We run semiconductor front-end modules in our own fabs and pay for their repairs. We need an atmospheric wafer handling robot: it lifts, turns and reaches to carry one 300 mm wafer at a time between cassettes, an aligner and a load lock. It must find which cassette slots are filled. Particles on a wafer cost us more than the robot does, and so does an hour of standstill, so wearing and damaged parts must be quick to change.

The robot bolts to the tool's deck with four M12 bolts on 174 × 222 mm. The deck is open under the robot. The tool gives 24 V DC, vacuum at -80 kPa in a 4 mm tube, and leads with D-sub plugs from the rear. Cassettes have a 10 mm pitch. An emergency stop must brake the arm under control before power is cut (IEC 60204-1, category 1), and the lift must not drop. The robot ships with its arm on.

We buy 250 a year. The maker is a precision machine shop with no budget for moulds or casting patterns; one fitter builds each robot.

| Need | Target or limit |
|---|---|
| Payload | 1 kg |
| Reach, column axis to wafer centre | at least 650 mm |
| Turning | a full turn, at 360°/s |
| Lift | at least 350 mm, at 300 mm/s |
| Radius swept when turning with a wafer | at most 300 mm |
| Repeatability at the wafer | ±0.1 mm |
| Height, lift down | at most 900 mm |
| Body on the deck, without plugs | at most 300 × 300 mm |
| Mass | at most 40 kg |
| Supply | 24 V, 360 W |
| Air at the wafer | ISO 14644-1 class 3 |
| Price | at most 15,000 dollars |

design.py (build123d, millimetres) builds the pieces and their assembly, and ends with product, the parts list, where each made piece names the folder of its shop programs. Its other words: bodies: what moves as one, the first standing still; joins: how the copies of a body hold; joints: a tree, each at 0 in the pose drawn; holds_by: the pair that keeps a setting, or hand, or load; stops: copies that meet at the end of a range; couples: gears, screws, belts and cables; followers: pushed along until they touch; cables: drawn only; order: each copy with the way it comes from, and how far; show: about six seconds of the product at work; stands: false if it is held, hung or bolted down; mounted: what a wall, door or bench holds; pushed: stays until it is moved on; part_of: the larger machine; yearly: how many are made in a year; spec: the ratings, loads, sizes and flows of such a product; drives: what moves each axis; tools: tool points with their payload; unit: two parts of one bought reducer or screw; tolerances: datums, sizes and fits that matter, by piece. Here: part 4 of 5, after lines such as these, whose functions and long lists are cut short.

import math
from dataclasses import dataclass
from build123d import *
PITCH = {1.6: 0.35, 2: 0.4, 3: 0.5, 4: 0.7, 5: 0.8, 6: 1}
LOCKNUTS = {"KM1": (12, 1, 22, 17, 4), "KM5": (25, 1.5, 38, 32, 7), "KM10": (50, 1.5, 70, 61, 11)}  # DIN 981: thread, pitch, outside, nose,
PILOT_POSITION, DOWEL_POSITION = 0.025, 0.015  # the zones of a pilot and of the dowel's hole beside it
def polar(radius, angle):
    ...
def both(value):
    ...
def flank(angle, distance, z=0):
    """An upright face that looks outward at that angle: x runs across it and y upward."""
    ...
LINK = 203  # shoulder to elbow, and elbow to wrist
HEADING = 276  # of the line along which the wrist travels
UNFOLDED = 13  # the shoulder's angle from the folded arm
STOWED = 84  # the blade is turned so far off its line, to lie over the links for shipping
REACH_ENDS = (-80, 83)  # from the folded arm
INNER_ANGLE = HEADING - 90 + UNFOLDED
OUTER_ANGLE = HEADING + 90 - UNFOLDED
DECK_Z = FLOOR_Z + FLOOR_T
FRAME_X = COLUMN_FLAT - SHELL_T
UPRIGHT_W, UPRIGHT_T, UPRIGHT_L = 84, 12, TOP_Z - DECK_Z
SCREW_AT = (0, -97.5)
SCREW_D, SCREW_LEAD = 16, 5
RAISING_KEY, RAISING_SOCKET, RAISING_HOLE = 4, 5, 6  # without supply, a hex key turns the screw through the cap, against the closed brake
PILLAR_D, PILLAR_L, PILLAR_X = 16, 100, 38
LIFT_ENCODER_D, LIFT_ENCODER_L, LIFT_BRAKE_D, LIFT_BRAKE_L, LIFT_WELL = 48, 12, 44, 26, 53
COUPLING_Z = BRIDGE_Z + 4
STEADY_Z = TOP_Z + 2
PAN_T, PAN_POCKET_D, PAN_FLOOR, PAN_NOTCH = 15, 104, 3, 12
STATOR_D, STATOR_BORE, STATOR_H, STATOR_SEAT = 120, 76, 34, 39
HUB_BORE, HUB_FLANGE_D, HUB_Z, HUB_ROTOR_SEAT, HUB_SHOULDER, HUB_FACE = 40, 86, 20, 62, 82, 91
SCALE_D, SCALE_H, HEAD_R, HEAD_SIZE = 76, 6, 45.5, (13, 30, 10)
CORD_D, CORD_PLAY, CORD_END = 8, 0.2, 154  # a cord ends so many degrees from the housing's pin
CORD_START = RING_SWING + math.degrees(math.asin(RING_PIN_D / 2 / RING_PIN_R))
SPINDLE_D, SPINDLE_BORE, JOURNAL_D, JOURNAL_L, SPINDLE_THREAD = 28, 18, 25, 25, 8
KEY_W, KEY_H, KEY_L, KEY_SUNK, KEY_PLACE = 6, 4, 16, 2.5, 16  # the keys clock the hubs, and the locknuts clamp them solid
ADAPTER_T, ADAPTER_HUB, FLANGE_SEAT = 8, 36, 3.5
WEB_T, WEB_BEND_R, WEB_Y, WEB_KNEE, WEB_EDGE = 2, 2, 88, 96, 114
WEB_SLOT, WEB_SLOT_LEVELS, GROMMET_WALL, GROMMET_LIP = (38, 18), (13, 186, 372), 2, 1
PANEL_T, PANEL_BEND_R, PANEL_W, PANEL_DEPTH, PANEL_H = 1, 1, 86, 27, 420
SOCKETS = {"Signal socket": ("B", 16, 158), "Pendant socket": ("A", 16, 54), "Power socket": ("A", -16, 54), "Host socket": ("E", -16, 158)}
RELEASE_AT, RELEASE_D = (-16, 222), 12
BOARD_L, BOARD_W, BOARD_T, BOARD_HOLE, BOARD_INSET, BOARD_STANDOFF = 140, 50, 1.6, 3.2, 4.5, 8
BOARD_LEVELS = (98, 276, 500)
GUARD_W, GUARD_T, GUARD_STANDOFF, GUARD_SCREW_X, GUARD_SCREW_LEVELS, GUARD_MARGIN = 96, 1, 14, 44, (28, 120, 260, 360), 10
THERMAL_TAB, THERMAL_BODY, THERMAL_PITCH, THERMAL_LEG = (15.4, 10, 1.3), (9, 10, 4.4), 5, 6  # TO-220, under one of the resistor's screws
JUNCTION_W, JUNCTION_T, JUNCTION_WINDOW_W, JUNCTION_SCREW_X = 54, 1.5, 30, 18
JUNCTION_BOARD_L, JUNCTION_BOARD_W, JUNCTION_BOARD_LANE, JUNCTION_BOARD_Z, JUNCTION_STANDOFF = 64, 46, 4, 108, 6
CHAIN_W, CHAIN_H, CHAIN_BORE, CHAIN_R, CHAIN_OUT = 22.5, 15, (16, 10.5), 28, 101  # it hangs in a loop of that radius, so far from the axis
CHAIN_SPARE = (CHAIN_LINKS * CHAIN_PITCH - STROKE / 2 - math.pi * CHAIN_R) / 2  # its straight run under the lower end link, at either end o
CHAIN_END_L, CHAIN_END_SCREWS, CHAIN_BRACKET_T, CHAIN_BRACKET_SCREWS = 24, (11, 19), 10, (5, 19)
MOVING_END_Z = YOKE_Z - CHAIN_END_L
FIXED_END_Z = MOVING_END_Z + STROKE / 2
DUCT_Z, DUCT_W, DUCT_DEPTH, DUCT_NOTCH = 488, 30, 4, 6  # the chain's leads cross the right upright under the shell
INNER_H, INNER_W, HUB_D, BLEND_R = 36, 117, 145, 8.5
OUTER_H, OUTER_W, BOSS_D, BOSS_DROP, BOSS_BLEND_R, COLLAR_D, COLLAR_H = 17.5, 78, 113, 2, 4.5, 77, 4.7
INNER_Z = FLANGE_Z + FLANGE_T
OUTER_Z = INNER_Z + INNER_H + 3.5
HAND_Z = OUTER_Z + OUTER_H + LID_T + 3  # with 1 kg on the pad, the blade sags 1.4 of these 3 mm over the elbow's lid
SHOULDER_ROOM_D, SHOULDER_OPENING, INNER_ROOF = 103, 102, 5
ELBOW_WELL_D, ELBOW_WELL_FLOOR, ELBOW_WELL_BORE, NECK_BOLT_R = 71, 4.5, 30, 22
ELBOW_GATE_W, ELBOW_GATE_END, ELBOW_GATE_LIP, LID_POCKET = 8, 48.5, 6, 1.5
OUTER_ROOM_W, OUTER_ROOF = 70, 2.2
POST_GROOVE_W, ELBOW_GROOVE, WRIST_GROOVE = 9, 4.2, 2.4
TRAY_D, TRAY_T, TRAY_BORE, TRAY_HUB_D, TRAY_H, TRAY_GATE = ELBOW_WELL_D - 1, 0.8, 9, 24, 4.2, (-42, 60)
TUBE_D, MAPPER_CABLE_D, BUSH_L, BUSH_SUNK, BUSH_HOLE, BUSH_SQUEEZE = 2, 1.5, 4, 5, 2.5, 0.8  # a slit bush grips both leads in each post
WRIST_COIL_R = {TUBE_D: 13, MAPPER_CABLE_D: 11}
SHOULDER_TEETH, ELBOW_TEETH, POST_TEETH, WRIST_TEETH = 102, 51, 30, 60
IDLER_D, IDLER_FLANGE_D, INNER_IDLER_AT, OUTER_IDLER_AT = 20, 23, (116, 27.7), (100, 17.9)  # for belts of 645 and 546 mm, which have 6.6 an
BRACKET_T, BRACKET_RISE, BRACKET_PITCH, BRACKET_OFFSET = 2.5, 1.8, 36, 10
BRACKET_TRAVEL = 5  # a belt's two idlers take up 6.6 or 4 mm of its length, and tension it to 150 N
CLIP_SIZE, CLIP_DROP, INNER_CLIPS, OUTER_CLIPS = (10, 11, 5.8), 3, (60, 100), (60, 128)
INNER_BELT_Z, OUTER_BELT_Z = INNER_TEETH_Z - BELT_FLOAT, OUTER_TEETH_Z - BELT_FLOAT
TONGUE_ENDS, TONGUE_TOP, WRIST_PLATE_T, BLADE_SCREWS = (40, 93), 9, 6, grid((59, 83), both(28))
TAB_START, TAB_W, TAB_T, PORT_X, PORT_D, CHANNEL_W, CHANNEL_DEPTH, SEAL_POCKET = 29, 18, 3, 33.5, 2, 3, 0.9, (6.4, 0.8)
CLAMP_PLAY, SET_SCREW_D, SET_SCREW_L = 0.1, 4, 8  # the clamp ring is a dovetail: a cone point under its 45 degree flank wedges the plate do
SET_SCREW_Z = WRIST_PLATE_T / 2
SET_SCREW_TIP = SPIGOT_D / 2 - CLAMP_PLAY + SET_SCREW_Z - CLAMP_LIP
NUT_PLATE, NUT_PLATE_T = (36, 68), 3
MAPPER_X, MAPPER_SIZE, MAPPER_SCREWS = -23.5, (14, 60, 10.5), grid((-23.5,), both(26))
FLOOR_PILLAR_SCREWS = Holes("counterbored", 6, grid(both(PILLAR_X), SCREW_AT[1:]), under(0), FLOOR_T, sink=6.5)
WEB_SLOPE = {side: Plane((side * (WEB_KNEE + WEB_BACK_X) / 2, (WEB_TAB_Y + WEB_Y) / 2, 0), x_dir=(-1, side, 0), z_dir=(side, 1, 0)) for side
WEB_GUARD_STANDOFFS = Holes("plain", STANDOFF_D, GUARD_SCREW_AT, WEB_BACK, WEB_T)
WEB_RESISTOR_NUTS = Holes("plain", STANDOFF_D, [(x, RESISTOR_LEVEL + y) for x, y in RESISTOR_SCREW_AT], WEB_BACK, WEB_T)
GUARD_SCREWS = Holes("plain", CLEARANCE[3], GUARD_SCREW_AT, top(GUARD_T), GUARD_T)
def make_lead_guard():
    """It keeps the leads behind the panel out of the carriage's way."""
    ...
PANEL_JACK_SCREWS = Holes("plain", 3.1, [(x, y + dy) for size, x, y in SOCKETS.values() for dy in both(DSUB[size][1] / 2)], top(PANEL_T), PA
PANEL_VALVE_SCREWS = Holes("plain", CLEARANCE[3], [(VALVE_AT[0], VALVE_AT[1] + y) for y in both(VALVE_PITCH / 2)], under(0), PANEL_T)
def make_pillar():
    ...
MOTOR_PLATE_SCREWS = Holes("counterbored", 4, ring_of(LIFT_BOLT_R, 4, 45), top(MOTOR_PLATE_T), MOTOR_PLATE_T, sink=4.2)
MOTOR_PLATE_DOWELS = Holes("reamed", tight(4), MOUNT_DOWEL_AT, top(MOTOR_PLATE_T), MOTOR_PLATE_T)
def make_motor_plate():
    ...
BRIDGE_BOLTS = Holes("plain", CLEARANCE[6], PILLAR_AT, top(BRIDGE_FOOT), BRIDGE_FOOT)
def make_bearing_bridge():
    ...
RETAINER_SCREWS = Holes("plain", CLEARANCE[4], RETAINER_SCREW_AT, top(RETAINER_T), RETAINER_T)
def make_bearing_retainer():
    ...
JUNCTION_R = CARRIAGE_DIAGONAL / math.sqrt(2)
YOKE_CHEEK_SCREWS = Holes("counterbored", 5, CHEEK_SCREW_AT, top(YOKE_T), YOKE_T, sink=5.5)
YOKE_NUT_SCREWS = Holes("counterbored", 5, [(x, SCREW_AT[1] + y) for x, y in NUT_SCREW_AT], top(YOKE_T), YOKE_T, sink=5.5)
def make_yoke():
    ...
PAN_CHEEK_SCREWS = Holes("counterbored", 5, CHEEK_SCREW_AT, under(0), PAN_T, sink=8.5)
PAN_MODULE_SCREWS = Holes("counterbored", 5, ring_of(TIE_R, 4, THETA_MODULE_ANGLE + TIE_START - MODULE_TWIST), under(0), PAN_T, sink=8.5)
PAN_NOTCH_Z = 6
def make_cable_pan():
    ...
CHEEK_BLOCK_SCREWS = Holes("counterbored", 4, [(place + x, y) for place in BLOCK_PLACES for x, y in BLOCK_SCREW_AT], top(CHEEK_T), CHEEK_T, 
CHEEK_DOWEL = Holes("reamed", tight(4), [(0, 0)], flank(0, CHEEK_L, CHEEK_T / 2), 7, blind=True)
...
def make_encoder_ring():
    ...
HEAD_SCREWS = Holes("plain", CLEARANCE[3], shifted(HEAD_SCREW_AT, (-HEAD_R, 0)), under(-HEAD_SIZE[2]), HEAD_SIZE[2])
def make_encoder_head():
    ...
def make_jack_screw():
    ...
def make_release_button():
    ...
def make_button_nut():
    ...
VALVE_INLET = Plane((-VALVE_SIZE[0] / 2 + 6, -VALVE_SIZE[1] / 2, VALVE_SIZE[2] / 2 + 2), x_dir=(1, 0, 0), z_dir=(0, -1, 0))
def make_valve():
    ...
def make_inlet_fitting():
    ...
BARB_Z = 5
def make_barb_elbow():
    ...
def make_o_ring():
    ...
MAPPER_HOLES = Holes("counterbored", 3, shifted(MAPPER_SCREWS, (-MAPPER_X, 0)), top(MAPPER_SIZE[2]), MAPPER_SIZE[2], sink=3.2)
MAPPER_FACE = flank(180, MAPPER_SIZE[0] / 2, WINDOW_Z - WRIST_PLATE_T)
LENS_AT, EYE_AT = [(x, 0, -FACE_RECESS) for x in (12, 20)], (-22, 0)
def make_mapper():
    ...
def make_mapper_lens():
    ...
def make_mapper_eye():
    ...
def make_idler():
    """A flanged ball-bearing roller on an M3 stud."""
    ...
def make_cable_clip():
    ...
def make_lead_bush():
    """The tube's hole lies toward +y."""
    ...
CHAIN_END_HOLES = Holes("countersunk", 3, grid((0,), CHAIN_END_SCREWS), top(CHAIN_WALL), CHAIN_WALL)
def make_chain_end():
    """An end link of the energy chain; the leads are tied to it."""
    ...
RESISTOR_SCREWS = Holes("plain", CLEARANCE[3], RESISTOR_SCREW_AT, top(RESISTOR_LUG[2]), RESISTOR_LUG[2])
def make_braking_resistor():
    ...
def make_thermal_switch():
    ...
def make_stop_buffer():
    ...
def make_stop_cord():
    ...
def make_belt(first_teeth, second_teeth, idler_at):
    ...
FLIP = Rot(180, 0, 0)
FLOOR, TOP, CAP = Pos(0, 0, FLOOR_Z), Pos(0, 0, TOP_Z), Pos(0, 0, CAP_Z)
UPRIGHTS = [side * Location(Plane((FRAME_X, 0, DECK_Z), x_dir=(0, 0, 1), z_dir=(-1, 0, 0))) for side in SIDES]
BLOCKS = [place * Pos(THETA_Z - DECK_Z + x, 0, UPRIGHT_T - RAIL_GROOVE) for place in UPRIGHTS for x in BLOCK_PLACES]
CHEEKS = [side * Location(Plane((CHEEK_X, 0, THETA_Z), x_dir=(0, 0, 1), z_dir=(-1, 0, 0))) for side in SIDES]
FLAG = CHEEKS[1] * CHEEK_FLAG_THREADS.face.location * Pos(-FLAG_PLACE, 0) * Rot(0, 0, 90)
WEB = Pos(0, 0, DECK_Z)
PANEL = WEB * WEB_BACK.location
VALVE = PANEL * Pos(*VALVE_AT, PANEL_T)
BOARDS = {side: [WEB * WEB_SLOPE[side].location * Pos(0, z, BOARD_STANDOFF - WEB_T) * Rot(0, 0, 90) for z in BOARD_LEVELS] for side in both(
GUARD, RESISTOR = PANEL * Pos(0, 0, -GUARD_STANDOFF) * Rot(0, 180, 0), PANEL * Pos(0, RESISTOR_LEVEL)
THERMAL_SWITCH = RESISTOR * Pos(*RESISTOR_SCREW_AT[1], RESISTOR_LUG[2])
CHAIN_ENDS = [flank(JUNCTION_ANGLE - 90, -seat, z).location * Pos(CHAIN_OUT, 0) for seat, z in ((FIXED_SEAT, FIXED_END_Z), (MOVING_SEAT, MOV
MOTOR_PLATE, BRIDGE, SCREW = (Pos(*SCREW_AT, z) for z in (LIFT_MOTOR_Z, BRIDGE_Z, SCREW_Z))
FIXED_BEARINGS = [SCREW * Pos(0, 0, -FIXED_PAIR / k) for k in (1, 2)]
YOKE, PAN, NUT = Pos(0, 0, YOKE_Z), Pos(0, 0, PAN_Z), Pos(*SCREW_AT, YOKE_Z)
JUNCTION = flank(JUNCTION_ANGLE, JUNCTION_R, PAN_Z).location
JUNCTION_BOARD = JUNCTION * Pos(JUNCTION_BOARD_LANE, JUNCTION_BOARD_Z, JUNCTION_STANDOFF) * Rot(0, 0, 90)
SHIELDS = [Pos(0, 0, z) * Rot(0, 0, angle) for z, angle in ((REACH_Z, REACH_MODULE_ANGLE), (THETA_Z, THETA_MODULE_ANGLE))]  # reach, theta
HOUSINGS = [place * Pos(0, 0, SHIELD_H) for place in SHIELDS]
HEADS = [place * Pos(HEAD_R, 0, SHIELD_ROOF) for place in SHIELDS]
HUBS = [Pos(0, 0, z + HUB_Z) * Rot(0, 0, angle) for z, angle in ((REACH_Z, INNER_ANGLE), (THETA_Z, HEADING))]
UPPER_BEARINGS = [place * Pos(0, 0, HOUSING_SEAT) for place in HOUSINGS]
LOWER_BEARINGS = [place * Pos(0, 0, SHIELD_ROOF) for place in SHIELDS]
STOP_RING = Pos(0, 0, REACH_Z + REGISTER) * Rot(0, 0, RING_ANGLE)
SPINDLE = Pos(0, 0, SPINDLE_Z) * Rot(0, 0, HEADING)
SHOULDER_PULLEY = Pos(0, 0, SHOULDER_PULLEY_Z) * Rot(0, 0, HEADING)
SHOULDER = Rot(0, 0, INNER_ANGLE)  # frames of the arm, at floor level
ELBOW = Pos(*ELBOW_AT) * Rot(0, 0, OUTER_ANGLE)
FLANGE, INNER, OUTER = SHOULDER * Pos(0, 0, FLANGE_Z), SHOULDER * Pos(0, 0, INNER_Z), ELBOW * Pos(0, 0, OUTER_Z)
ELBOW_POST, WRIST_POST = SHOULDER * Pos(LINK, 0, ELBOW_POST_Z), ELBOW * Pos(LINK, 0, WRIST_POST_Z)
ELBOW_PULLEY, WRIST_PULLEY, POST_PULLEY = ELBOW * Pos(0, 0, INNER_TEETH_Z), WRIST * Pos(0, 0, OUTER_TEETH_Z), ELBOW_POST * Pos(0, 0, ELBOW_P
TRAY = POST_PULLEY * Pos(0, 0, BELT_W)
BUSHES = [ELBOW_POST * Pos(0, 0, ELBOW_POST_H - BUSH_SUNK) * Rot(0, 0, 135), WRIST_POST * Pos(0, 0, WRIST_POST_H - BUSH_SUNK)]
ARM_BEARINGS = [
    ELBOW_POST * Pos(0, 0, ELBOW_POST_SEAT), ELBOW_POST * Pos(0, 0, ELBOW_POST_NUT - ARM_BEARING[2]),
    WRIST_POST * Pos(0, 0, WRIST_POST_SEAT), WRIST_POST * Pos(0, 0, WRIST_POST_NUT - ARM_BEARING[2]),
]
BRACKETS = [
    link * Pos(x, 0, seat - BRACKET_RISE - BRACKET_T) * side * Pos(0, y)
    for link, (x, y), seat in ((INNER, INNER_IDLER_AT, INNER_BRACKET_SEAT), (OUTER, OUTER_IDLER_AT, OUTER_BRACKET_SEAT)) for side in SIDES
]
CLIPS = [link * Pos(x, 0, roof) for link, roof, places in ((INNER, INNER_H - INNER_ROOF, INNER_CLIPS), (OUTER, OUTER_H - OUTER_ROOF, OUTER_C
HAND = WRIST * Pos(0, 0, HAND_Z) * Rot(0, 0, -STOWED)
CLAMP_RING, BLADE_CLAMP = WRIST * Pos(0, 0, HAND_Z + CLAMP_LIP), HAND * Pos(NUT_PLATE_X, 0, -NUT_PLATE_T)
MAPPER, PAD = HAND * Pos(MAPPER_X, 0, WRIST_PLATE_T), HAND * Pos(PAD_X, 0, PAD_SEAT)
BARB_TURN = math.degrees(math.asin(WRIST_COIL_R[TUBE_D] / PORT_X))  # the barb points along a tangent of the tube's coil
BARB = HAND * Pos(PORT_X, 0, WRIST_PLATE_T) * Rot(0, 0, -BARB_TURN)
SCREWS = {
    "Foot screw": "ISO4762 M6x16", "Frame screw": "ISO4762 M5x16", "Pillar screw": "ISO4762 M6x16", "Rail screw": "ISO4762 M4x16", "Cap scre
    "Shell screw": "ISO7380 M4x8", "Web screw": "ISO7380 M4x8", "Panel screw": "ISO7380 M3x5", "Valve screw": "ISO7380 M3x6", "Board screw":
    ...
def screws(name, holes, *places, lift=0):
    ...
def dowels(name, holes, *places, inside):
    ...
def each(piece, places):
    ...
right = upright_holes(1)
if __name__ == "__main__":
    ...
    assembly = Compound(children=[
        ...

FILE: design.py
        *each(make_jack_screw(), PANEL_JACK_SCREWS.seats(PANEL)),  # Jack screw
        PANEL * Pos(*RELEASE_AT, PANEL_T) * make_release_button(),  # Brake release-1
        PANEL * Pos(*RELEASE_AT) * make_button_nut(),  # Button nut-1
        VALVE * make_valve(),  # Vacuum valve-1
        VALVE * VALVE_INLET.location * make_inlet_fitting(),  # Vacuum inlet-1
        *screws("Valve screw", PANEL_VALVE_SCREWS, PANEL),  # Valve screw
        *each(make_standoff(GUARD_STANDOFF), [seat * FLIP for seat in WEB_GUARD_STANDOFFS.seats(WEB)]),  # Guard standoff
        GUARD * make_lead_guard(),  # Lead guard-1
        *screws("Guard screw", GUARD_SCREWS, GUARD),  # Guard screw
        *each(make_clinch_nut(), [seat * FLIP for seat in WEB_RESISTOR_NUTS.seats(WEB, -WEB_T)]),  # Resistor nut
        RESISTOR * make_braking_resistor(),  # Braking resistor-1
        THERMAL_SWITCH * make_thermal_switch(),  # Thermal switch-1
        *each(make_screw(SCREWS["Resistor screw"]), [RESISTOR_SCREWS.seats(RESISTOR)[0], THERMAL_SWITCH * Pos(0, 0, THERMAL_TAB[2])]),  # Resistor screw

        Pos(0, 0, FIXED_END_Z) * make_chain_anchor(),  # Chain anchor-1
        *screws("Anchor screw", right["anchor"], UPRIGHTS[0]),  # Anchor screw
        CHAIN_ENDS[1] * Pos(-CHAIN_REACH, 0, -CHAIN_BRACKET_T) * make_chain_bracket(),  # Chain bracket-1
        *screws("Chain bracket screw", JUNCTION_BRACKET_SCREWS, JUNCTION),  # Chain bracket screw
        *each(make_chain_end(), CHAIN_ENDS),  # Chain end
        *screws("Chain screw", CHAIN_END_HOLES, *CHAIN_ENDS),  # Chain screw

        *each(make_pillar(), [Pos(x, SCREW_AT[1], DECK_Z) for x in both(PILLAR_X)]),  # Pillar
        *screws("Pillar screw", FLOOR_PILLAR_SCREWS, FLOOR),  # Pillar screw
        MOTOR_PLATE * make_motor_plate(),  # Motor plate-1
        MOTOR_PLATE * make_lift_motor(),  # Lift motor-1
        MOTOR_PLATE * make_lift_rotor(),  # Lift rotor-1
        MOTOR_PLATE * Pos(0, 0, LIFT_BRAKE_L - LIFT_TAIL) * make_lift_encoder(),  # Lift encoder-1
        MOTOR_PLATE * Pos(0, 0, -LIFT_TAIL) * make_lift_brake(),  # Lift brake-1
        *screws("Motor screw", MOTOR_PLATE_SCREWS, MOTOR_PLATE),  # Motor screw
        Pos(*SCREW_AT, COUPLING_Z) * make_coupling(),  # Coupling-1
        BRIDGE * make_bearing_bridge(),  # Bearing bridge-1
        *dowels("Bridge dowel", MOTOR_PLATE_DOWELS, MOTOR_PLATE, inside=7),  # Bridge dowel
        *screws("Bridge screw", BRIDGE_BOLTS, BRIDGE),  # Bridge screw
        SCREW * make_bearing_retainer(),  # Bearing retainer-1
        *screws("Retainer screw", RETAINER_SCREWS, SCREW),  # Retainer screw
        SCREW * make_ball_screw(),  # Ball screw-1
        *each(make_inner_ring("7001"), FIXED_BEARINGS),  # Screw bearing inner
        *each(make_outer_ring("7001"), FIXED_BEARINGS),  # Screw bearing outer
        FIXED_BEARINGS[0] * FLIP * make_locknut("KM1"),  # Screw locknut-1
        Pos(*SCREW_AT, STEADY_Z) * make_inner_ring("608"),  # Steady bearing inner-1
        Pos(*SCREW_AT, STEADY_Z) * make_outer_ring("608"),  # Steady bearing outer-1
        NUT * make_ball_nut(),  # Ball nut-1

        YOKE * make_yoke(),  # Yoke-1
        *screws("Nut screw", YOKE_NUT_SCREWS, YOKE),  # Nut screw
        *each(make_cheek(), CHEEKS),  # Cheek
        *dowels("Cheek dowel", CHEEK_DOWEL, CHEEKS[0], inside=6.5),  # Cheek dowel
        *screws("Cheek screw", YOKE_CHEEK_SCREWS, YOKE),  # Cheek screw
        *screws("Cheek screw", PAN_CHEEK_SCREWS, PAN),  # Cheek screw
        *each(make_guide_block(), BLOCKS),  # Guide block
        *screws("Block screw", CHEEK_BLOCK_SCREWS, *CHEEKS),  # Block screw
        FLAG * make_limit_flag(),  # Limit flag-1
        *screws("Flag screw", FLAG_SCREWS, FLAG),  # Flag screw
        PAN * make_cable_pan(),  # Cable pan-1
        *screws("Pan screw", PAN_MODULE_SCREWS, PAN),  # Pan screw
        JUNCTION * make_junction_plate(),  # Junction plate-1
        *screws("Junction screw", JUNCTION_SCREWS, JUNCTION),  # Junction screw
        *each(make_standoff(JUNCTION_STANDOFF), JUNCTION_STANDOFFS.seats(JUNCTION, -JUNCTION_T)),  # Junction standoff
        JUNCTION_BOARD * make_junction_board(),  # Junction board-1
        *screws("Board screw", JUNCTION_BOARD_SCREWS, JUNCTION_BOARD),  # Board screw

        *each(make_motor_housing(), HOUSINGS),  # Motor housing
        *each(make_end_shield(), SHIELDS),  # End shield
        *screws("Tie screw", SHIELD_TIES, *SHIELDS),  # Tie screw
        *each(make_stator(), [place * Pos(0, 0, STATOR_SEAT - STATOR_H) for place in HOUSINGS]),  # Stator
        *each(make_screw(SCREWS["Stator screw"]), [seat for place in HOUSINGS for lock in HOUSING_LOCKS for seat in lock.seats(place)]),  # Stator screw
        *each(make_rotor(), [place * Pos(0, 0, HUB_ROTOR_Z) for place in HUBS]),  # Rotor
        *each(make_key(), [place * HUB_KEY.location for place in HUBS]),  # Rotor key
        *each(make_preload_spacer(), [place * Pos(0, 0, SHIELD_SEAT) for place in SHIELDS]),  # Preload spacer
        *each(make_rotor_hub(), HUBS),  # Rotor hub
        *each(make_abutment_ring(), [place * Pos(0, 0, HUB_SHOULDER) for place in HUBS]),  # Abutment ring
        *each(make_inner_ring("71813"), UPPER_BEARINGS),  # Upper bearing inner
        *each(make_outer_ring("71813"), UPPER_BEARINGS),  # Upper bearing outer
        *each(make_inner_ring("71810"), LOWER_BEARINGS),  # Lower bearing inner
        *each(make_outer_ring("71810"), LOWER_BEARINGS),  # Lower bearing outer
        *each(make_encoder_ring(), [place * Pos(0, 0, -SCALE_H) for place in LOWER_BEARINGS]),  # Encoder ring
        *each(make_locknut("KM10"), [place * Pos(0, 0, -SCALE_H) * FLIP for place in LOWER_BEARINGS]),  # Hub locknut
        *each(make_encoder_head(), HEADS),  # Encoder head
        *screws("Head screw", HEAD_SCREWS, *HEADS),  # Head screw
        *screws("Hub screw", HUB_SCREWS, *HUBS),  # Hub screw
        *dowels("Shaft dowel", HUB_DOWEL, *HUBS, inside=4.5),  # Shaft dowel
        *dowels("Shaft dowel", FLANGE_SHAFT_DOWEL, FLANGE, inside=10),  # Shaft dowel
        *dowels("Theta pin", HUB_PIN, HUBS[1], inside=HUB_PIN.depth),  # Theta pin
        *dowels("Ring pin", HOUSING_PIN, HOUSINGS[1], inside=HOUSING_PIN.depth),  # Ring pin
        STOP_RING * make_stop_ring(),  # Stop ring-1
        *each(make_stop_cord(), [STOP_RING * Pos(0, 0, CHANNEL_H / 2) * Rot(0, 0, angle) for angle in (CORD_START, -CORD_END)]),  # Stop cord
        SHOULDER * Pos(0, 0, SHAFT_Z) * make_outer_shaft(),  # Outer shaft-1
        SPINDLE * make_inner_shaft(),  # Inner shaft-1
        SPINDLE * Pos(0, 0, SPINDLE_THREAD) * make_shaft_flange(),  # Shaft flange-1
        *each(make_key(), [SPINDLE * flank(0, JOURNAL_D / 2 - KEY_SUNK, z).location for z in SPINDLE_KEYS]),  # Key
        *each(make_locknut("KM5"), [SPINDLE * Pos(0, 0, SPINDLE_THREAD) * FLIP, SHOULDER_PULLEY * Pos(0, 0, SHOULDER_HUB_H)]),  # Shaft locknut

        FLANGE * make_shoulder_flange(),  # Shoulder flange-1
        *screws("Flange screw", FLANGE_SCREWS, FLANGE),  # Flange screw
        FLANGE * Pos(0, 0, FLANGE_SEAT) * make_inner_ring("6805"),  # Shoulder bearing inner-1
        FLANGE * Pos(0, 0, FLANGE_SEAT) * make_outer_ring("6805"),  # Shoulder bearing outer-1
        *dowels("Stop pin", FLANGE_STOPS, FLANGE, inside=5),  # Stop pin
        *dowels("Pulley pin", SHOULDER_PULLEY_STOP, SHOULDER_PULLEY, inside=SHOULDER_PULLEY_STOP.depth),  # Pulley pin
        *each(make_stop_buffer(), FLANGE_STOPS.seats(FLANGE)),  # Stop buffer
        SHOULDER_PULLEY * make_shoulder_pulley(),  # Shoulder pulley-1
        INNER * make_inner_link(),  # Inner link-1
        *dowels("Link dowel", FLANGE_LINK_DOWEL, FLANGE, inside=5),  # Link dowel
        *screws("Link screw", INNER_BOLTS, INNER),  # Link screw
        SHOULDER * Pos(0, 0, INNER_BELT_Z) * make_belt(SHOULDER_TEETH, ELBOW_TEETH, INNER_IDLER_AT),  # Inner belt-1
        INNER * make_inner_cover(),  # Inner cover-1
        *screws("Cover screw", INNER_COVER_SCREWS, INNER),  # Cover screw
        INNER * Pos(0, 0, INNER_H) * make_shoulder_lid(),  # Shoulder lid-1
        *screws("Lid screw", SHOULDER_LID_SCREWS, INNER * Pos(0, 0, INNER_H)),  # Lid screw
        *each(make_idler_bracket(), BRACKETS),  # Idler bracket
        *each(make_screw(SCREWS["Bracket screw"]), [place * Pos(*at, BRACKET_RISE) * FLIP for place in BRACKETS for at in BRACKET_SCREW_AT]),  # Bracket screw
        *each(make_idler(), [place * Pos(0, 0, BRACKET_T) for place in BRACKETS[:2]]),  # Inner idler
        *each(make_idler(), [place * Pos(0, 0, BRACKET_T) for place in BRACKETS[2:]]),  # Outer idler
        *each(make_cable_clip(), CLIPS),  # Cable clip
        *each(make_lead_bush(), BUSHES),  # Lead bush

        ELBOW_POST * make_elbow_post(),  # Elbow post-1
        *screws("Elbow post screw", ELBOW_POST_SCREWS, ELBOW_POST),  # Elbow post screw
        ELBOW_PULLEY * make_elbow_pulley(),  # Elbow pulley-1
        *each(make_inner_ring("71804"), ARM_BEARINGS),  # Arm bearing inner
        *each(make_outer_ring("71804"), ARM_BEARINGS),  # Arm bearing outer
        ARM_BEARINGS[0] * Pos(0, 0, ARM_BEARING[2]) * make_inner_spacer(),  # Inner spacer-1
        ARM_BEARINGS[0] * Pos(0, 0, ARM_BEARING[2]) * make_outer_spacer(),  # Outer spacer-1
        *each(make_ring_nut(), [ELBOW_POST * Pos(0, 0, ELBOW_POST_NUT), WRIST_POST * Pos(0, 0, WRIST_POST_NUT)]),  # Ring nut
        POST_PULLEY * make_post_pulley(),  # Post pulley-1
        *dowels("Post dowel", ELBOW_POST_DOWELS, ELBOW_POST, inside=4),  # Post dowel
        TRAY * make_coil_tray(),  # Coil tray-1
        *screws("Tray screw", TRAY_SCREWS, TRAY),  # Tray screw
        OUTER * make_outer_link(),  # Outer link-1
        *dowels("Neck dowel", ELBOW_PULLEY_DOWEL, ELBOW_PULLEY, inside=4),  # Neck dowel
        *screws("Neck screw", OUTER_NECK_SCREWS, OUTER),  # Neck screw
        ELBOW * Pos(0, 0, OUTER_BELT_Z) * make_belt(POST_TEETH, WRIST_TEETH, OUTER_IDLER_AT),  # Outer belt-1
        OUTER * make_outer_cover(),  # Outer cover-1
        *screws("Cover screw", OUTER_COVER_SCREWS, OUTER),  # Cover screw
        OUTER * Pos(0, 0, OUTER_H) * make_elbow_lid(),  # Elbow lid-1
        *screws("Lid screw", ELBOW_LID_SCREWS, OUTER * Pos(0, 0, OUTER_H)),  # Lid screw

        WRIST_POST * make_wrist_post(),  # Wrist post-1
        *screws("Wrist post screw", WRIST_POST_SCREWS, WRIST_POST),  # Wrist post screw
        WRIST_PULLEY * make_wrist_pulley(),  # Wrist pulley-1
        *dowels("Timing pin", WRIST_PULLEY_PIN, WRIST_PULLEY, inside=4.2),  # Timing pin
        CLAMP_RING * make_clamp_ring(),  # Clamp ring-1
        *screws("Clamp ring screw", CLAMP_RING_SCREWS, CLAMP_RING),  # Clamp ring screw
        HAND * make_wrist_plate(),  # Wrist plate-1
        BARB * make_barb_elbow(),  # Barb elbow-1
        HAND * Pos(PORT_X, 0, TAB_T - SEAL_POCKET[1] / 2) * make_o_ring(),  # Port seal-1
        MAPPER * make_mapper(),  # Mapper-1
        *each(make_mapper_lens(), [MAPPER * MAPPER_FACE.location * Pos(*at) for at in LENS_AT]),  # Mapper lens
        MAPPER * MAPPER_FACE.location * Pos(*EYE_AT) * make_mapper_eye(),  # Mapper eye-1
        *screws("Mapper screw", MAPPER_HOLES, MAPPER),  # Mapper screw
        HAND * make_wrist_cover(),  # Wrist cover-1
        *screws("Wrist cover screw", WRIST_PLATE_COVER_SCREWS, HAND),  # Wrist cover screw

        HAND * flank(180, SET_SCREW_TIP + SET_SCREW_L, SET_SCREW_Z).location * make_hand_set_screw(),  # Hand set screw-1
        HAND * make_blade(),  # Blade-1
        HAND * make_foil_strip(),  # Foil strip-1
        BLADE_CLAMP * make_blade_clamp(),  # Blade clamp-1
        *dowels("Blade dowel", BLADE_CLAMP_DOWELS, BLADE_CLAMP, inside=NUT_PLATE_T),  # Blade dowel
        *screws("Blade screw", WRIST_PLATE_BLADE_SCREWS, HAND),  # Blade screw
        PAD * make_vacuum_pad(),  # Vacuum pad-1
        *each(make_pad_screw(), PAD_SCREWS.seats(PAD)),  # Pad screw
    ])


# ---------------------------------------------------------------- The product

ALUMINIUM, HARD_ALUMINIUM, SHEET, STAINLESS, TURNING_STAINLESS = "aluminium 6061-T6", "aluminium 7075-T6", "aluminium 5052-H32", "stainless steel 304", "stainless steel 303"
BRASS, PPSU = "brass C360", "PPSU"
BLACK, BRIGHT, STEEL, GREY = "#1d1d20 anodised aluminium", "aluminium", "stainless steel", "#6f7174 anodised aluminium"
LIFT_SERVO = "brushless servo motor 24 V 180 W 0.43 N m, with optical encoder and 24 V spring brake 1.3 N m"
TORQUE_MOTOR = "frameless torque motor 120 x 34 with keyed rotor, 24 V 120 W, 4.5 N m at 5 A"
BALL_SCREW = f"ball screw {SCREW_D} x {SCREW_LEAD} C5 with flanged nut tapped M5, ends machined, {RAISING_KEY} mm hex socket in the upper end"
RING_ENCODER = "absolute multi-turn ring encoder 76 mm, 22 bit, with battery-free turn counter, BiSS, 5 V"
MAPPING_SENSOR = "reflective wafer mapping sensor 24 V 1 W, with a 4-way socket"
Z, X, Y = (0, 0, 1), (1, 0, 0), (0, 1, 0)


def thread(d, start, end, pitch=None, male=False):
    return {"male": male, "d": d, "pitch": pitch or PITCH[d], "from": list(start), "to": list(end)}


def axial_thread(d, pitch, low, high, male=False):
    return thread(d, (0, 0, low), (0, 0, high), pitch, male)


def taps(*patterns):
    return [thread(h.d, mouth.position, (mouth * Pos(0, 0, -h.depth)).position) for h in patterns for mouth in h.mouths]


def clocked(pilot_d, pilot_z, dowel):
    """A pilot and the dowel's hole beside it are placed so closely that the pilot's play takes up what is left."""
    hole = (dowel.mouths[0] * Pos(0, 0, -dowel.depth / 2)).position
    return {"features": [{"at": [round(v, 3) for v in at], "position": zone} for at, zone in (((pilot_d / 2, 0, pilot_z), PILOT_POSITION), (hole, DOWEL_POSITION))]}


def made(name, material, finish, **more):
    return {name: {"folder": name.lower().replace(" ", "_"), "material": material, "finish": finish, **more}}


def bought(name, what, finish=STEEL, material="steel", **more):
    return {name: {"bought": what, "finish": finish, "material": material, **more}}


def bearing(name, what, grams=None):
    return {f"{name} {ring}": {"bought": what, **({"finish": STEEL, "material": "steel", "grams": round(grams * share)} if grams else {})} for ring, share in (("inner", 0.4), ("outer", 0.6))}


def locknut(name, size, grams):
    d, pitch, _, _, height = LOCKNUTS[size]
    return bought(name, f"bearing locknut {size} M{d}x{pitch}", grams=grams, threads=[axial_thread(d, pitch, 0, height)])


def copies(name, first, last=None):
    """copies("Pin", 4) gives Pin-1 to Pin-4; copies("Pin", 5, 8) gives Pin-5 to Pin-8."""
    return [f"{name}-{k}" for k in (range(first, last + 1) if last else range(1, first + 1))]


def rings(name, k=1):
    return [f"{name} inner-{k}", f"{name} outer-{k}"]


def way(place, direction=Z):
    return [round(v, 6) for v in (place * Pos(*direction)).position - place.position]


def against(direction):
    return [-v for v in direction]


def put(names, source=Z, travel=40):
    return {"put": [names] if isinstance(names, str) else names, "from": list(source), "travel": travel}


def first(*names):
    return {"put": list(names)}


def group(name, *steps):
    return {"group": name, "steps": list(steps)}


BELOW = against(Z)
JUNCTION_WAY, CHAIN_WAY, BACK = way(JUNCTION), way(CHAIN_ENDS[0]), against(Y)


def side_steps(k, upright_name, inward):
    return [
        first(upright_name), put(f"Frame dowel-{k}", BELOW, 20), put(f"Frame dowel-{k + 2}", Z, 20),
        put(f"Rail-{k}", inward), put(copies("Rail screw", 11 * k - 10, 11 * k), inward),
    ]


def cheek_steps(k, inward):
    return [first(f"Cheek-{k}"), put(copies("Guide block", 2 * k - 1, 2 * k), against(inward)), put(copies("Block screw", 8 * k - 7, 8 * k), inward)]


def module_steps(k, shaft):
    """Builds a direct drive round its shaft: 1 is reach, 2 is theta. Stator and outer rings drop into the warmed housing and shield;
    the spindle then goes in with a sleeve under the upper inner ring, and comes out again once the locknut and the rotor are off."""
    pin, ring = ([put("Theta pin-1", way(HUBS[1] * HUB_PIN.face.location), 15)], [put("Ring pin-1", Z, 20), put("@stop ring", Z, 20)]) if k == 2 else ([], [])
    return [
        group(f"spindle {k}", first(f"Rotor hub-{k}"), put(f"Shaft dowel-{k}", Z, 20), *pin, put(shaft), put(copies("Hub screw", 8 * k - 7, 8 * k), BELOW, 110),
              put(f"Rotor key-{k}", way(HUBS[k - 1], X), 20)),
        group(f"shield {k}", first(f"End shield-{k}"), put(rings("Lower bearing", k), BELOW, 60), put(f"Encoder head-{k}", BELOW, 50), put(copies("Head screw", 2 * k - 1, 2 * k), BELOW, 60)),
        group(f"drive {k}", first(f"Motor housing-{k}"), put(f"Stator-{k}", BELOW, 60),
              *[put(f"Stator screw-{2 * k - 1 + n}", way(HOUSINGS[k - 1] * lock.face.location), 15) for n, lock in enumerate(HOUSING_LOCKS)],
              put(rings("Upper bearing", k)), put(f"Abutment ring-{k}"), *ring, put(f"@spindle {k}", Z, 100), put(f"Rotor-{k}", BELOW, 80), put(f"Preload spacer-{k}", BELOW, 50),
              put(f"@shield {k}", BELOW, 50), put(f"Encoder ring-{k}", BELOW, 50), put(f"Hub locknut-{k}", BELOW, 50)),
    ]


ORDER = [
    group("right side", *side_steps(1, "Right upright-1", against(X)), put("Chain anchor-1", against(X)), put(copies("Anchor screw", 2), X),
          put("Chain end-1", CHAIN_WAY), put(copies("Chain screw", 2), CHAIN_WAY)),
    group("left side", *side_steps(2, "Left upright-1", X), put(copies("Limit sensor", 2), X), put(copies("Sensor screw", 4), X)),
    group("frame", first("Floor plate-1"), put("@right side"), put("@left side"), put(copies("Frame screw", 4), BELOW), put(copies("Pillar", 2)), put(copies("Pillar screw", 2), BELOW),
          put(copies("Bumper", 2)), put("Fan-1"), put(copies("Fan screw", 4))),
    first("Foot-1"), put(copies("Foot dowel", 2)), put("@frame"), put(copies("Foot screw", 4), BELOW),

    group("lift motor", first("Lift motor-1", "Lift rotor-1", "Lift encoder-1", "Lift brake-1"), put("Motor plate-1"), put(copies("Motor screw", 4)), put(copies("Bridge dowel", 2)), put("Coupling-1")),
    put("@lift motor", Z, 130), put("Bearing bridge-1", Z, 60), put(copies("Bridge screw", 2), Z, 90),
    group("lift screw", first("Ball screw-1", "Ball nut-1"), put("Bearing retainer-1", BELOW, 60), put(rings("Screw bearing", 2), BELOW, 50), put(rings("Screw bearing", 1), BELOW), put("Screw locknut-1", BELOW)),
    put("@lift screw", Z, 60), put(copies("Retainer screw", 4), Z, 20),

    group("inner shaft", first("Inner shaft-1"), put("Key-1", way(SPINDLE, X), 10), put("Shaft flange-1", BELOW), put("Shaft locknut-1", BELOW)),
    group("stop ring", first("Stop ring-1"), put(copies("Stop cord", 2), BELOW, 20)),
    *module_steps(1, "Outer shaft-1"), *module_steps(2, "@inner shaft"),
    group("right cheek", *cheek_steps(1, against(X)), put("Cheek dowel-1", Z, 20)),
    group("left cheek", *cheek_steps(2, X), put("Limit flag-1", BACK), put(copies("Flag screw", 2), BACK)),
    group("junction", first("Junction plate-1"), put(copies("Junction standoff", 4), against(JUNCTION_WAY)), put("Junction board-1", JUNCTION_WAY), put(copies("Board screw", 25, 28), JUNCTION_WAY),
          put("Chain bracket-1", JUNCTION_WAY), put(copies("Chain bracket screw", 2), against(JUNCTION_WAY)), put("Chain end-2", CHAIN_WAY), put(copies("Chain screw", 3, 4), CHAIN_WAY)),
    group("carriage", first("Yoke-1"), put("@drive 1", BELOW, 500), put(copies("Tie screw", 4), BELOW, 120), put("@drive 2", BELOW, 630), put(copies("Tie screw", 5, 8), BELOW, 120),
          put("@right cheek", BELOW, 220), put("@left cheek", BELOW, 220), put(copies("Cheek screw", 4)), put("Cable pan-1", BELOW), put(copies("Cheek screw", 5, 8), BELOW), put(copies("Pan screw", 4), BELOW),
          put("@junction", JUNCTION_WAY), put(copies("Junction screw", 4), JUNCTION_WAY)),
    put("@carriage", Z, 660), put(copies("Nut screw", 4)),

    group("panel", first("Connector panel-1"), put([f"{name}-1" for name in SOCKETS], BACK), put(copies("Jack screw", 8), Y), put("Brake release-1", Y), put("Button nut-1", BACK),
          group("valve", first("Vacuum valve-1"), put("Vacuum inlet-1", BELOW)), put("@valve", Y), put(copies("Valve screw", 2), BACK)),
    group("web", first("Rear web-1"), put(copies("Web standoff", 12), against(way(BOARDS[1][0])), 15), put(copies("Web standoff", 13, 24), against(way(BOARDS[-1][0])), 15),
          put(copies("Panel nut", 6), BACK, 10), put(copies("Grommet", 3), way(BOARDS[1][0]), 10), put(copies("Grommet", 4, 6), way(BOARDS[-1][0]), 10),
          put(copies("Guard standoff", 8), Y, 20), put("Lead guard-1", BACK, 60), put(copies("Guard screw", 8), BACK),
          put(copies("Resistor nut", 2), BACK, 10), put("Braking resistor-1", Y), put("Thermal switch-1", Y), put(copies("Resistor screw", 2), Y)),
    put("@web", Y, 80), put(copies("Web screw", 12), Y),
    put(copies("Amplifier board", 3), way(BOARDS[1][0])), put(copies("Board screw", 12), way(BOARDS[1][0])),
    put(["Interface board-1", "Power board-1", "Processor board-1"], way(BOARDS[-1][0])), put(copies("Board screw", 13, 24), way(BOARDS[-1][0])),
    put("@panel", Y), put(copies("Panel screw", 6), Y),
    group("top", first("Top plate-1"), put(copies("Bumper", 3, 4), BELOW)),
    # The cap's screws are driven straight up from the 400 mm of free room over the carriage.
    put("@top", Z, 120), put(copies("Frame screw", 5, 8)), put(rings("Steady bearing")), put("Cap-1", Z, 110), {"put": copies("Cap screw", 2), "path": [[0, 0, -20], [0, -220, 0]]},
    {"put": copies("Cap screw", 3, 4), "path": [[0, 0, -20], [0, -100, 0]]},

    group("flange", first("Shoulder flange-1"), put(copies("Stop pin", 2)), put(copies("Stop buffer", 2)), put("Link dowel-1")),
    put("@flange", Z, 50), put("Shaft dowel-3"), put(copies("Flange screw", 8)), put(rings("Shoulder bearing")), put("Key-2", way(SPINDLE, X), 10),
    group("elbow", first("Elbow pulley-1"), put(rings("Arm bearing", 1)), put("Inner spacer-1"), put("Outer spacer-1"), put(rings("Arm bearing", 2)), put("Neck dowel-1")),
    *[group(f"idler {k}", first(f"Idler bracket-{k}"), put(idler)) for k, idler in enumerate(copies("Inner idler", 2) + copies("Outer idler", 2), 1)],
    group("shoulder pulley", first("Shoulder pulley-1"), put("Pulley pin-1", BELOW)),
    put("@shoulder pulley", Z, 50), put("Shaft locknut-2"),
    # Each belt is an endless one, laid in slack. The inner one is guided onto the shoulder pulley through the link's opening as the link comes down.
    group("inner arm", first("Inner link-1"), put("@elbow"), put(copies("Cable clip", 2), BELOW), {"put": ["Inner belt-1"], "in_place": "threaded"},
          put("Elbow post-1", BELOW, 70), put(copies("Elbow post screw", 4), BELOW), put("Ring nut-1"), put("Lead bush-1"), put(copies("Post dowel", 2)), put("Post pulley-1")),
    put("@inner arm", Z, 50), put(copies("Link screw", 6), Z, 50),
    # The lift is run up for the idlers, which go in beside the belt and are slid against it, and for the inner cover.
    *[{"put": [f"@idler {k}"], "path": [way(BRACKETS[k - 1], (0, BRACKET_TRAVEL / 2, 0)), [0, 0, -25]]} for k in (1, 2)], put(copies("Bracket screw", 4), BELOW, 20),
    put("Inner cover-1", BELOW, 20), put(copies("Cover screw", 6), BELOW, 15), put("Shoulder lid-1"), put(copies("Lid screw", 3)),

    group("wrist", first("Wrist pulley-1"), put(rings("Arm bearing", 4), BELOW), put(rings("Arm bearing", 3), BELOW), put("Timing pin-1")),
    group("blade", first("Blade-1"), put("Foil strip-1", BELOW), put("Vacuum pad-1"), put(copies("Pad screw", 4)), put("Port seal-1")),
    group("nut plate", first("Blade clamp-1"), put(copies("Blade dowel", 2))),
    group("hand", first("Wrist plate-1"), put("@blade", BELOW), put("@nut plate", BELOW), put(copies("Blade screw", 4))),
    group("outer arm", first("Outer link-1"), put("@wrist"), put(copies("Cable clip", 3, 4), BELOW), put("@idler 3", BELOW), put("@idler 4", BELOW), put(copies("Bracket screw", 5, 8), BELOW),
          {"put": ["Outer belt-1"], "in_place": "threaded"},
          put("Wrist post-1", BELOW), put(copies("Wrist post screw", 4), BELOW), put("Ring nut-2"), put("Lead bush-2"), put("Outer cover-1", BELOW), put(copies("Cover screw", 7, 14), BELOW),
          put("@hand"), put("Clamp ring-1"), put(copies("Clamp ring screw", 4)), put("Hand set screw-1", way(HAND, against(X)), 15), put("Barb elbow-1"),
          put(["Mapper-1", *copies("Mapper lens", 2), "Mapper eye-1"]), put(copies("Mapper screw", 2)),
          put("Wrist cover-1"), put(copies("Wrist cover screw", 2), BELOW)),
    put("@outer arm", Z, 50), put(copies("Neck screw", 6)), {"put": ["Coil tray-1"], "path": [[0, 0, 3.5], way(ELBOW, (0, 110, 0))]}, put(copies("Tray screw", 3)),
    {"put": ["Elbow lid-1"], "path": [[0, 0, 2], way(ELBOW, (0, 120, 0))]}, put(copies("Lid screw", 4, 5)),
    put("Rear shell-1", Y, 170), put("Front shell-1", BACK, 130), put(copies("Shell screw", 8), X), put(copies("Shell screw", 9, 16), against(X)),
]

# Locknuts, ring nuts, idler studs and all screws in the carriage and the arm but the hand's set screw go in with threadlocker
JOINS = [
    *[[pin, "Foot-1", "press"] for pin in copies("Foot dowel", 2)],
    *[[f"Frame dowel-{k}", "Right upright-1" if k % 2 else "Left upright-1", "press"] for k in (1, 2, 3, 4)],
    *[[pin, "Motor plate-1", "press"] for pin in copies("Bridge dowel", 2)],
    *[[post, "Rear web-1", "press"] for post in copies("Web standoff", 24) + copies("Guard standoff", 8) + copies("Panel nut", 6) + copies("Resistor nut", 2)],
    *[[post, "Junction plate-1", "press"] for post in copies("Junction standoff", 4)],
    *[[f"Bumper-{k}", "Floor plate-1" if k < 3 else "Top plate-1", "glue"] for k in (1, 2, 3, 4)],
    *[join for k in (1, 2) for join in (
        [f"Shaft dowel-{k}", f"Rotor hub-{k}", "press"], [f"Stator-{k}", f"Motor housing-{k}", "press"],
        [f"Upper bearing inner-{k}", f"Rotor hub-{k}", "press"], [f"Upper bearing outer-{k}", f"Motor housing-{k}", "press"], [f"Lower bearing outer-{k}", f"End shield-{k}", "press"],
        [f"Stop pin-{k}", "Shoulder flange-1", "press"], [f"Stop buffer-{k}", f"Stop pin-{k}", "press"],
        [f"Post dowel-{k}", "Elbow post-1", "press"], [f"Blade dowel-{k}", "Blade clamp-1", "press"], [f"Stop cord-{k}", "Stop ring-1", "glue"],
    )],
    ["Cheek dowel-1", "Cheek-1", "press"], ["Coupling-1", "Lift rotor-1", "clamp"], ["Coupling-1", "Ball screw-1", "clamp"], ["Steady bearing inner-1", "Ball screw-1", "press"],
    ["Shaft dowel-3", "Shoulder flange-1", "press"], ["Theta pin-1", "Rotor hub-2", "press"], ["Ring pin-1", "Motor housing-2", "press"], ["Link dowel-1", "Shoulder flange-1", "press"],
    ["Pulley pin-1", "Shoulder pulley-1", "press"], ["Neck dowel-1", "Elbow pulley-1", "press"], ["Timing pin-1", "Wrist pulley-1", "press"],
    *[[f"Arm bearing outer-{k}", "Elbow pulley-1" if k < 3 else "Wrist pulley-1", "press"] for k in (1, 2, 3, 4)],
    *[[f"Cable clip-{k}", "Inner link-1" if k < 3 else "Outer link-1", "glue"] for k in (1, 2, 3, 4)],
    ["Lead bush-1", "Elbow post-1", "press"], ["Lead bush-2", "Wrist post-1", "press"],
    ["Foil strip-1", "Blade-1", "glue"], ["Vacuum pad-1", "Blade-1", "glue"],  # the epoxy also seals the vacuum's way
]


def module_copies(k):
    """What turns in a direct drive."""
    return [f"{name}-{k}" for name in ("Rotor", "Rotor key", "Preload spacer", "Rotor hub", "Abutment ring", "Upper bearing inner", "Lower bearing inner", "Encoder ring", "Hub locknut", "Shaft dowel")] + copies("Hub screw", 8 * k - 7, 8 * k)


BODIES = {
    "column": ["Foot-1"],
    "lift screw": ["Ball screw-1", "Coupling-1", "Lift rotor-1", *copies("Screw bearing inner", 2), "Screw locknut-1", "Steady bearing inner-1"],
    "carriage": [
        "Yoke-1", "Ball nut-1", "Cable pan-1", "Limit flag-1", "Junction plate-1", "Junction board-1", "Cheek dowel-1", *copies("Board screw", 25, 28),
        *[c for name in ("Cheek", "Chain bracket screw", "Flag screw", "Motor housing", "End shield", "Stator", "Upper bearing outer", "Lower bearing outer", "Encoder head") for c in copies(name, 2)],
        *[c for name in ("Nut screw", "Guide block", "Pan screw", "Junction screw", "Junction standoff", "Head screw", "Stator screw") for c in copies(name, 4)],
        *copies("Cheek screw", 8), *copies("Tie screw", 8), *copies("Block screw", 16), "Ring pin-1", "Chain bracket-1", "Chain end-2", *copies("Chain screw", 3, 4),
    ],
    "stop ring": ["Stop ring-1", *copies("Stop cord", 2)],
    "theta shaft": [*module_copies(2), "Inner shaft-1", "Shaft flange-1", *copies("Key", 2), *copies("Shaft locknut", 2), "Shoulder bearing inner-1", "Shoulder pulley-1", "Pulley pin-1", "Theta pin-1"],
    "inner link": [
        "Inner link-1", *module_copies(1), "Outer shaft-1", "Shaft dowel-3", "Shoulder flange-1", *copies("Flange screw", 8), "Shoulder bearing outer-1", *copies("Stop pin", 2), *copies("Stop buffer", 2), "Link dowel-1",
        *copies("Link screw", 6), "Inner belt-1", "Inner cover-1", *copies("Cover screw", 6), "Shoulder lid-1", *copies("Lid screw", 3),
        *copies("Idler bracket", 2), *copies("Bracket screw", 4), *copies("Inner idler", 2), *copies("Cable clip", 2),
        "Elbow post-1", *copies("Elbow post screw", 4), *copies("Arm bearing inner", 2), "Inner spacer-1", "Ring nut-1", "Lead bush-1", "Post pulley-1", *copies("Post dowel", 2), "Coil tray-1", *copies("Tray screw", 3),
    ],
    "outer link": [
        "Outer link-1", "Elbow pulley-1", *copies("Arm bearing outer", 2), "Outer spacer-1", "Neck dowel-1", *copies("Neck screw", 6), "Outer belt-1", "Outer cover-1", *copies("Cover screw", 7, 14),
        "Elbow lid-1", *copies("Lid screw", 4, 5), *copies("Idler bracket", 3, 4), *copies("Bracket screw", 5, 8), *copies("Outer idler", 2), *copies("Cable clip", 3, 4),
        "Wrist post-1", *copies("Wrist post screw", 4), *copies("Arm bearing inner", 3, 4), "Ring nut-2", "Lead bush-2",
    ],
    "wrist": ["Wrist pulley-1", *copies("Arm bearing outer", 3, 4), "Timing pin-1", "Clamp ring-1", *copies("Clamp ring screw", 4)],
    "hand": [
        "Wrist plate-1", "Barb elbow-1", "Port seal-1", "Mapper-1", *copies("Mapper lens", 2), "Mapper eye-1", *copies("Mapper screw", 2), "Wrist cover-1", *copies("Wrist cover screw", 2),
        "Hand set screw-1", "Blade-1", "Foil strip-1", "Blade clamp-1", *copies("Blade dowel", 2), *copies("Blade screw", 4), "Vacuum pad-1", *copies("Pad screw", 4),
    ],
}

REACH_RANGE = [end - UNFOLDED for end in REACH_ENDS]

# ---------------------------------------------------------------- Harness

PLUG_OUT = BOARD_STANDOFF - WEB_T + BOARD_T + 3.5  # the mouth of a board's plug, above the web
PLUG_END, PLUG_SIDE, LANE, POWER_DEPTH = BOARD_L / 2 - 1, BOARD_W / 2 - 1, 33, 7
LOW_SLOT, MID_SLOT, TOP_SLOT = WEB_SLOT_LEVELS
OFF_WEB, BEHIND_PANEL = -WEB_T - 7, WEB_Y - 10  # the leads' lanes inside the slopes, and between the panel and its guard
PHASE_D, ENCODER_D, BUS_D, INLET_D = 1.8, 2.5, 2, 3
ARM_LANE, BEND = 1.1, 3.2  # a bend's radius is in diameters
RED, BLUE, GREY_LEAD, TUBE = "red plastic", "blue plastic", "grey plastic", "#4f8fd0 plastic"
# Where the plugs stand on the boards: along the edge beside the bay, or across an end
POWER_PLUG, BUS_PLUG, SIGNAL_PLUG, END_PLUGS = 40, -5, -40, both(8.5)
OUTLETS, PENDANT_PLUG, LINK_PLUG, RESISTOR_PLUG, THERMAL_PLUG = (23, 38, 53), -28, -12, -4, 8.5
# On the junction board: the motors' and encoders' plugs across its ends, and those along its two edges
END_MOTOR_PLUG, END_ENCODER_PLUG, SIDE_MOTOR_PLUG, SIDE_ENCODER_PLUG, SIDE_MAPPER_PLUG = 6.2, -8.3, 8.4, 16, 4.9


def spot(place, *at):
    return (place * Pos(*at)).position


def slope(side, across, level, out):
    """A point by one of the web's slopes: across runs toward the bay, and out away from the axis."""
    return spot(WEB * WEB_SLOPE[side].location, side * across, level, out)


def lead(body, d, *corners):
    """Points and directions along straight runs, with a bend of a little over three diameters at each corner."""
    corners = [Vector(c) for c in corners]
    ways = [(b - a).normalized() for a, b in zip(corners, corners[1:])]
    points = [(corners[0], ways[0])]
    for corner, before, after in zip(corners[1:], ways, ways[1:]):
        cut = BEND * d * math.tan(math.radians(before.get_angle(after)) / 2)
        points += [(corner - before * cut, before), (corner + after * cut, after)]
    points.append((corners[-1], ways[-1]))
    return [[body, [round(v, 3) for v in at], [round(v, 3) for v in way]] for at, way in points]


def cable(d, *corners, body="column", finish="black rubber"):
    return {"d": d, "finish": finish, "through": lead(body, d, *corners)}


def through_slot(side, across, level, slot):
    """Along the inside of a slope from that level, and out through a slot."""
    return [slope(side, across, level, OFF_WEB), slope(side, across, slot, OFF_WEB), slope(side, across, slot, PLUG_OUT)]


def from_bay(start, across, slot, end):
    """From the back of the panel, round the guard's left edge and through a slot to a board's end."""
    return [start, (-GUARD_W / 2 - 2, BEHIND_PANEL, start.Z), *through_slot(-1, across, start.Z - DECK_Z, slot), slope(-1, across, end, PLUG_OUT)]


def from_floor(across, *start):
    """From the floor, through the lowest slot to the lower end of the interface board."""
    return [*start, *[slope(-1, across, level, out) for level, out in ((LOW_SLOT, OFF_WEB), (LOW_SLOT, PLUG_OUT), (INTERFACE - PLUG_END, PLUG_OUT))]]


def along_edge(start, end, lane):
    """Between the edges of two left boards."""
    return [slope(-1, across, level, PLUG_OUT) for across, level in ((PLUG_SIDE, start), (lane, start), (lane, end), (PLUG_SIDE, end))]


def over_bay(start, end, crossing, lane, depth=0):
    """From the edge of a left board, over the bay, to the edge of a right one."""
    path = [[slope(side, PLUG_SIDE - depth, level, PLUG_OUT), slope(side, lane, level, PLUG_OUT), slope(side, lane, crossing, PLUG_OUT)] for side, level in ((-1, start), (1, end))]
    return path[0] + path[1][::-1]


def on_plate(lane, level, out=JUNCTION_STANDOFF + BOARD_T + 2.5):
    """A point in front of the junction plate; the level is measured from the board's middle."""
    return spot(JUNCTION, lane, JUNCTION_BOARD_Z + level, out)


def in_chain(end, across, layer, height):
    """A point in the chain's fixed (0) or moving (1) end link; the layer is measured outward in the loop."""
    return spot(CHAIN_ENDS[end], across, height, CHAIN_H / 2 + (layer if end else -layer))


def through_chain(d, k, start, moving):
    """The k-th of the chain's ten leads: up beside the amplifiers, through the duct and the chain, and over to the junction plate."""
    across, layer = (2 * k - 5, -2.5) if k < 6 else (2.8 * k - 21, 1.5)
    lane, out, z, x = -28 - 2.6 * (k % 2), 8 + 1.6 * (k // 2), DUCT_Z + 2.8 * (k - 4.5), FRAME_X - DUCT_DEPTH / 2
    beside = [slope(1, lane, level - DECK_Z, out) for level in (start[-1].Z, z)]
    fixed = [*start, *beside, (x, UPRIGHT_W / 2 + 5, z), (x, -UPRIGHT_W / 2 - 5, z), in_chain(0, across, layer, z - FIXED_END_Z), in_chain(0, across, layer, -CHAIN_SPARE)]
    crown = CHAIN_END_L + BEND * d + 1
    over = [in_chain(1, across, layer, -CHAIN_SPARE), in_chain(1, across, layer, crown), (moving[0].X, moving[0].Y, MOVING_END_Z + crown)]
    return lead("column", d, *fixed) + lead("carriage", d, *over, *moving)


JUNCTION_END, JUNCTION_SIDES = JUNCTION_BOARD_L / 2 - 1, [JUNCTION_BOARD_LANE + edge for edge in both(JUNCTION_BOARD_W / 2 - 1)]
MOTOR_LANE, ENCODER_LANE = JUNCTION_BOARD_LANE - END_MOTOR_PLUG, JUNCTION_BOARD_LANE - END_ENCODER_PLUG


def side_plug(side, level, aside, out=10):
    """From a lane beside the junction board into a signal plug on its left edge (0) or a motor plug on its right (1)."""
    return [on_plate(JUNCTION_SIDES[side] + aside, level, out), on_plate(JUNCTION_SIDES[side] - side * POWER_DEPTH, level)]


def drive_lead(d, k, amplifier, plug, moving):
    """From the lower end of an amplifier to the junction board."""
    start = [slope(1, plug, BOARD_LEVELS[amplifier] - PLUG_END - drop, PLUG_OUT) for drop in (-POWER_DEPTH if d == PHASE_D else 0, 9 + k % 3 * 2)]
    return {"d": d, "finish": GREY_LEAD, "through": through_chain(d, k, start, moving)}


def module_lead(d, start, place, z, radius):
    """From the junction board into a direct drive."""
    return cable(d, *start, spot(place, JUNCTION_R + 10, 0, z), spot(place, radius, 0, z), body="carriage")


def out_of_post(bush, d, side, start, sense, radius, level):
    """The corners of a lead that comes up through a bush and turns over toward its coil, which starts at that angle and runs left (1) or right (-1)."""
    over = Vector(*polar(radius - BEND * d * (1 + math.sqrt(2)), start), level)
    grip = [(0, side * BUSH_HOLE, z) for z in (-BUSH_L - 1, 0)[: 1 if d == TUBE_D else 2]]
    return [spot(bush, *at) for at in (*grip, over, over + Vector(*polar(BEND * d + 1, start - 45 * sense)))]


def coil(bodies, bush, start, sweep, radius, level):
    """Points and directions round a post, from one body to the next; radius and level are functions of the turns that are run."""
    def at(turns):
        return spot(bush, *polar(radius(turns), start + math.copysign(360, sweep) * turns), level(turns))

    steps = round(abs(sweep) / 45)
    places = [abs(sweep) / 360 * k / steps for k in range(steps)]
    return [[bodies[2 * k >= steps], [round(v, 2) for v in at(n)], [round(v, 3) for v in (at(n + 1e-4) - at(n)).normalized()]] for k, n in enumerate(places)]


def elbow_coil(d, side):
    """The flat coil, 576 mm long, with the cable bonded on top of the tube. As the elbow moves it winds from 3.9 to 4.8 turns between the tray's hub and the link's wall."""
    inner, outer, pitch = TRAY_HUB_D / 2 + TUBE_D / 2, ELBOW_WELL_D / 2 - TUBE_D / 2 - 0.3, TUBE_D + 0.1
    z = TRAY.position.Z + TRAY_T + 0.1 + (TUBE_D / 2 if d == TUBE_D else TUBE_D + d / 2 - 0.05)
    level, sweep = z - BUSHES[0].position.Z, 4 * 360 + OUTER_ANGLE + COIL_EXIT - INNER_ANGLE - 45
    turns, (x, y) = sweep / 360, polar(outer, COIL_EXIT)
    points = coil(("inner link", "outer link"), BUSHES[0], -90, sweep, lambda n: inner + pitch * n + (outer - inner - pitch * turns) * (n / turns) ** 2, lambda n: level)
    gate = [(x, y), (x + (y - side * ARM_LANE) * math.tan(math.radians(COIL_EXIT)), side * ARM_LANE), (ELBOW_GATE_END - 4.5, side * ARM_LANE)]
    return out_of_post(BUSHES[0], d, side, -90, 1, inner, level), points, [spot(ELBOW, *at, z) for at in gate]


def wrist_coil(d, side, turns, leaves, low):
    """An upright coil under the wrist's cover, the cable's inside the tube's. It leaves at an angle of the hand, and opens by under half a turn from the shipping pose to full reach."""
    radius, start = WRIST_COIL_R[d], -90 * side
    sweep = (HEADING - STOWED + leaves - OUTER_ANGLE - start + 180) % 360 - 180 - 360 * turns
    level = HAND_Z + low - BUSHES[1].position.Z
    points = coil(("outer link", "hand"), BUSHES[1], start, sweep, lambda n: radius, lambda n: level + (d + 0.2) * n)
    return out_of_post(BUSHES[1], d, side, start, -1, radius, level), points, Vector(*polar(radius, leaves), low - (d + 0.2) * sweep / 360)

def up_the_arm(d, side):
    """The tube (1) and the mapper's cable (-1): from the pan up the inner shaft, along the links and through both posts and their coils."""
    y, elbow_groove, wrist_groove = side * ARM_LANE, ELBOW_POST_Z + ELBOW_GROOVE / 2, WRIST_POST_Z + WRIST_GROOVE / 2
    lid, roof, clipped = INNER_Z + INNER_H - 1.5, INNER_Z + INNER_H - INNER_ROOF - CLIP_DROP, OUTER_Z + OUTER_H - OUTER_ROOF - CLIP_DROP
    inner = [(-5, 700), (-5, lid), (25, lid), (42, roof), (110, roof), (150, elbow_groove), (LINK + 2, elbow_groove), (LINK + 2, elbow_groove + 10)]
    outer = [(ELBOW_GATE_END + 1, clipped), (OUTER_CLIPS[1] + 8, clipped), (155, wrist_groove), (LINK + 2, wrist_groove), (LINK + 2, wrist_groove + 8)]
    elbow_rise, flat, gate = elbow_coil(d, side)
    wrist_rise, upright_coil, last = wrist_coil(d, side, 3, 90 - BARB_TURN, 6.7) if side > 0 else wrist_coil(d, side, 4, 270, 8.5)
    end = [spot(BARB, -run, 0, z) for run, z in ((22, last.Z - WRIST_PLATE_T), (12, BARB_Z), (7, BARB_Z))] if side > 0 else [spot(MAPPER, MAPPER_SIZE[0] / 2, last.Y, last.Z - WRIST_PLATE_T)]
    return (lead("inner link", d, *[spot(SHOULDER, x, -y, z) for x, z in inner], *elbow_rise) + flat
            + lead("outer link", d, *gate, *[spot(ELBOW, x, y, z) for x, z in outer], *wrist_rise) + upright_coil + lead("hand", d, spot(HAND, *last), *end))


def into_pan(side):
    y, plate, notch = side * ARM_LANE, JUNCTION_T + TUBE_D / 2, (PAN_NOTCH_Z + PAN_T) / 2
    return [spot(JUNCTION, y, level, out) for level, out in ((35, plate), (notch, plate), (notch, -JUNCTION_R), (30, -JUNCTION_R))]


def socket_back(name, dz=0):
    return spot(PANEL, SOCKETS[name][1] + 4, SOCKETS[name][2] + dz, BEHIND_PANEL - WEB_Y + 2)


def lift_lead(d, plug, depth, low, x, z):
    """From the lowest amplifier along the floor to the lift motor."""
    slot = [slope(1, plug, level, out) for level, out in ((BOARD_LEVELS[0] - PLUG_END + depth, PLUG_OUT), (LOW_SLOT, PLUG_OUT), (LOW_SLOT, -14))]
    return cable(d, *slot, (FLOOR_LANE, 28, low), (FLOOR_LANE, -28, low), (74, -48, z), (46, MOTOR_Y, z), (x, MOTOR_Y, z))
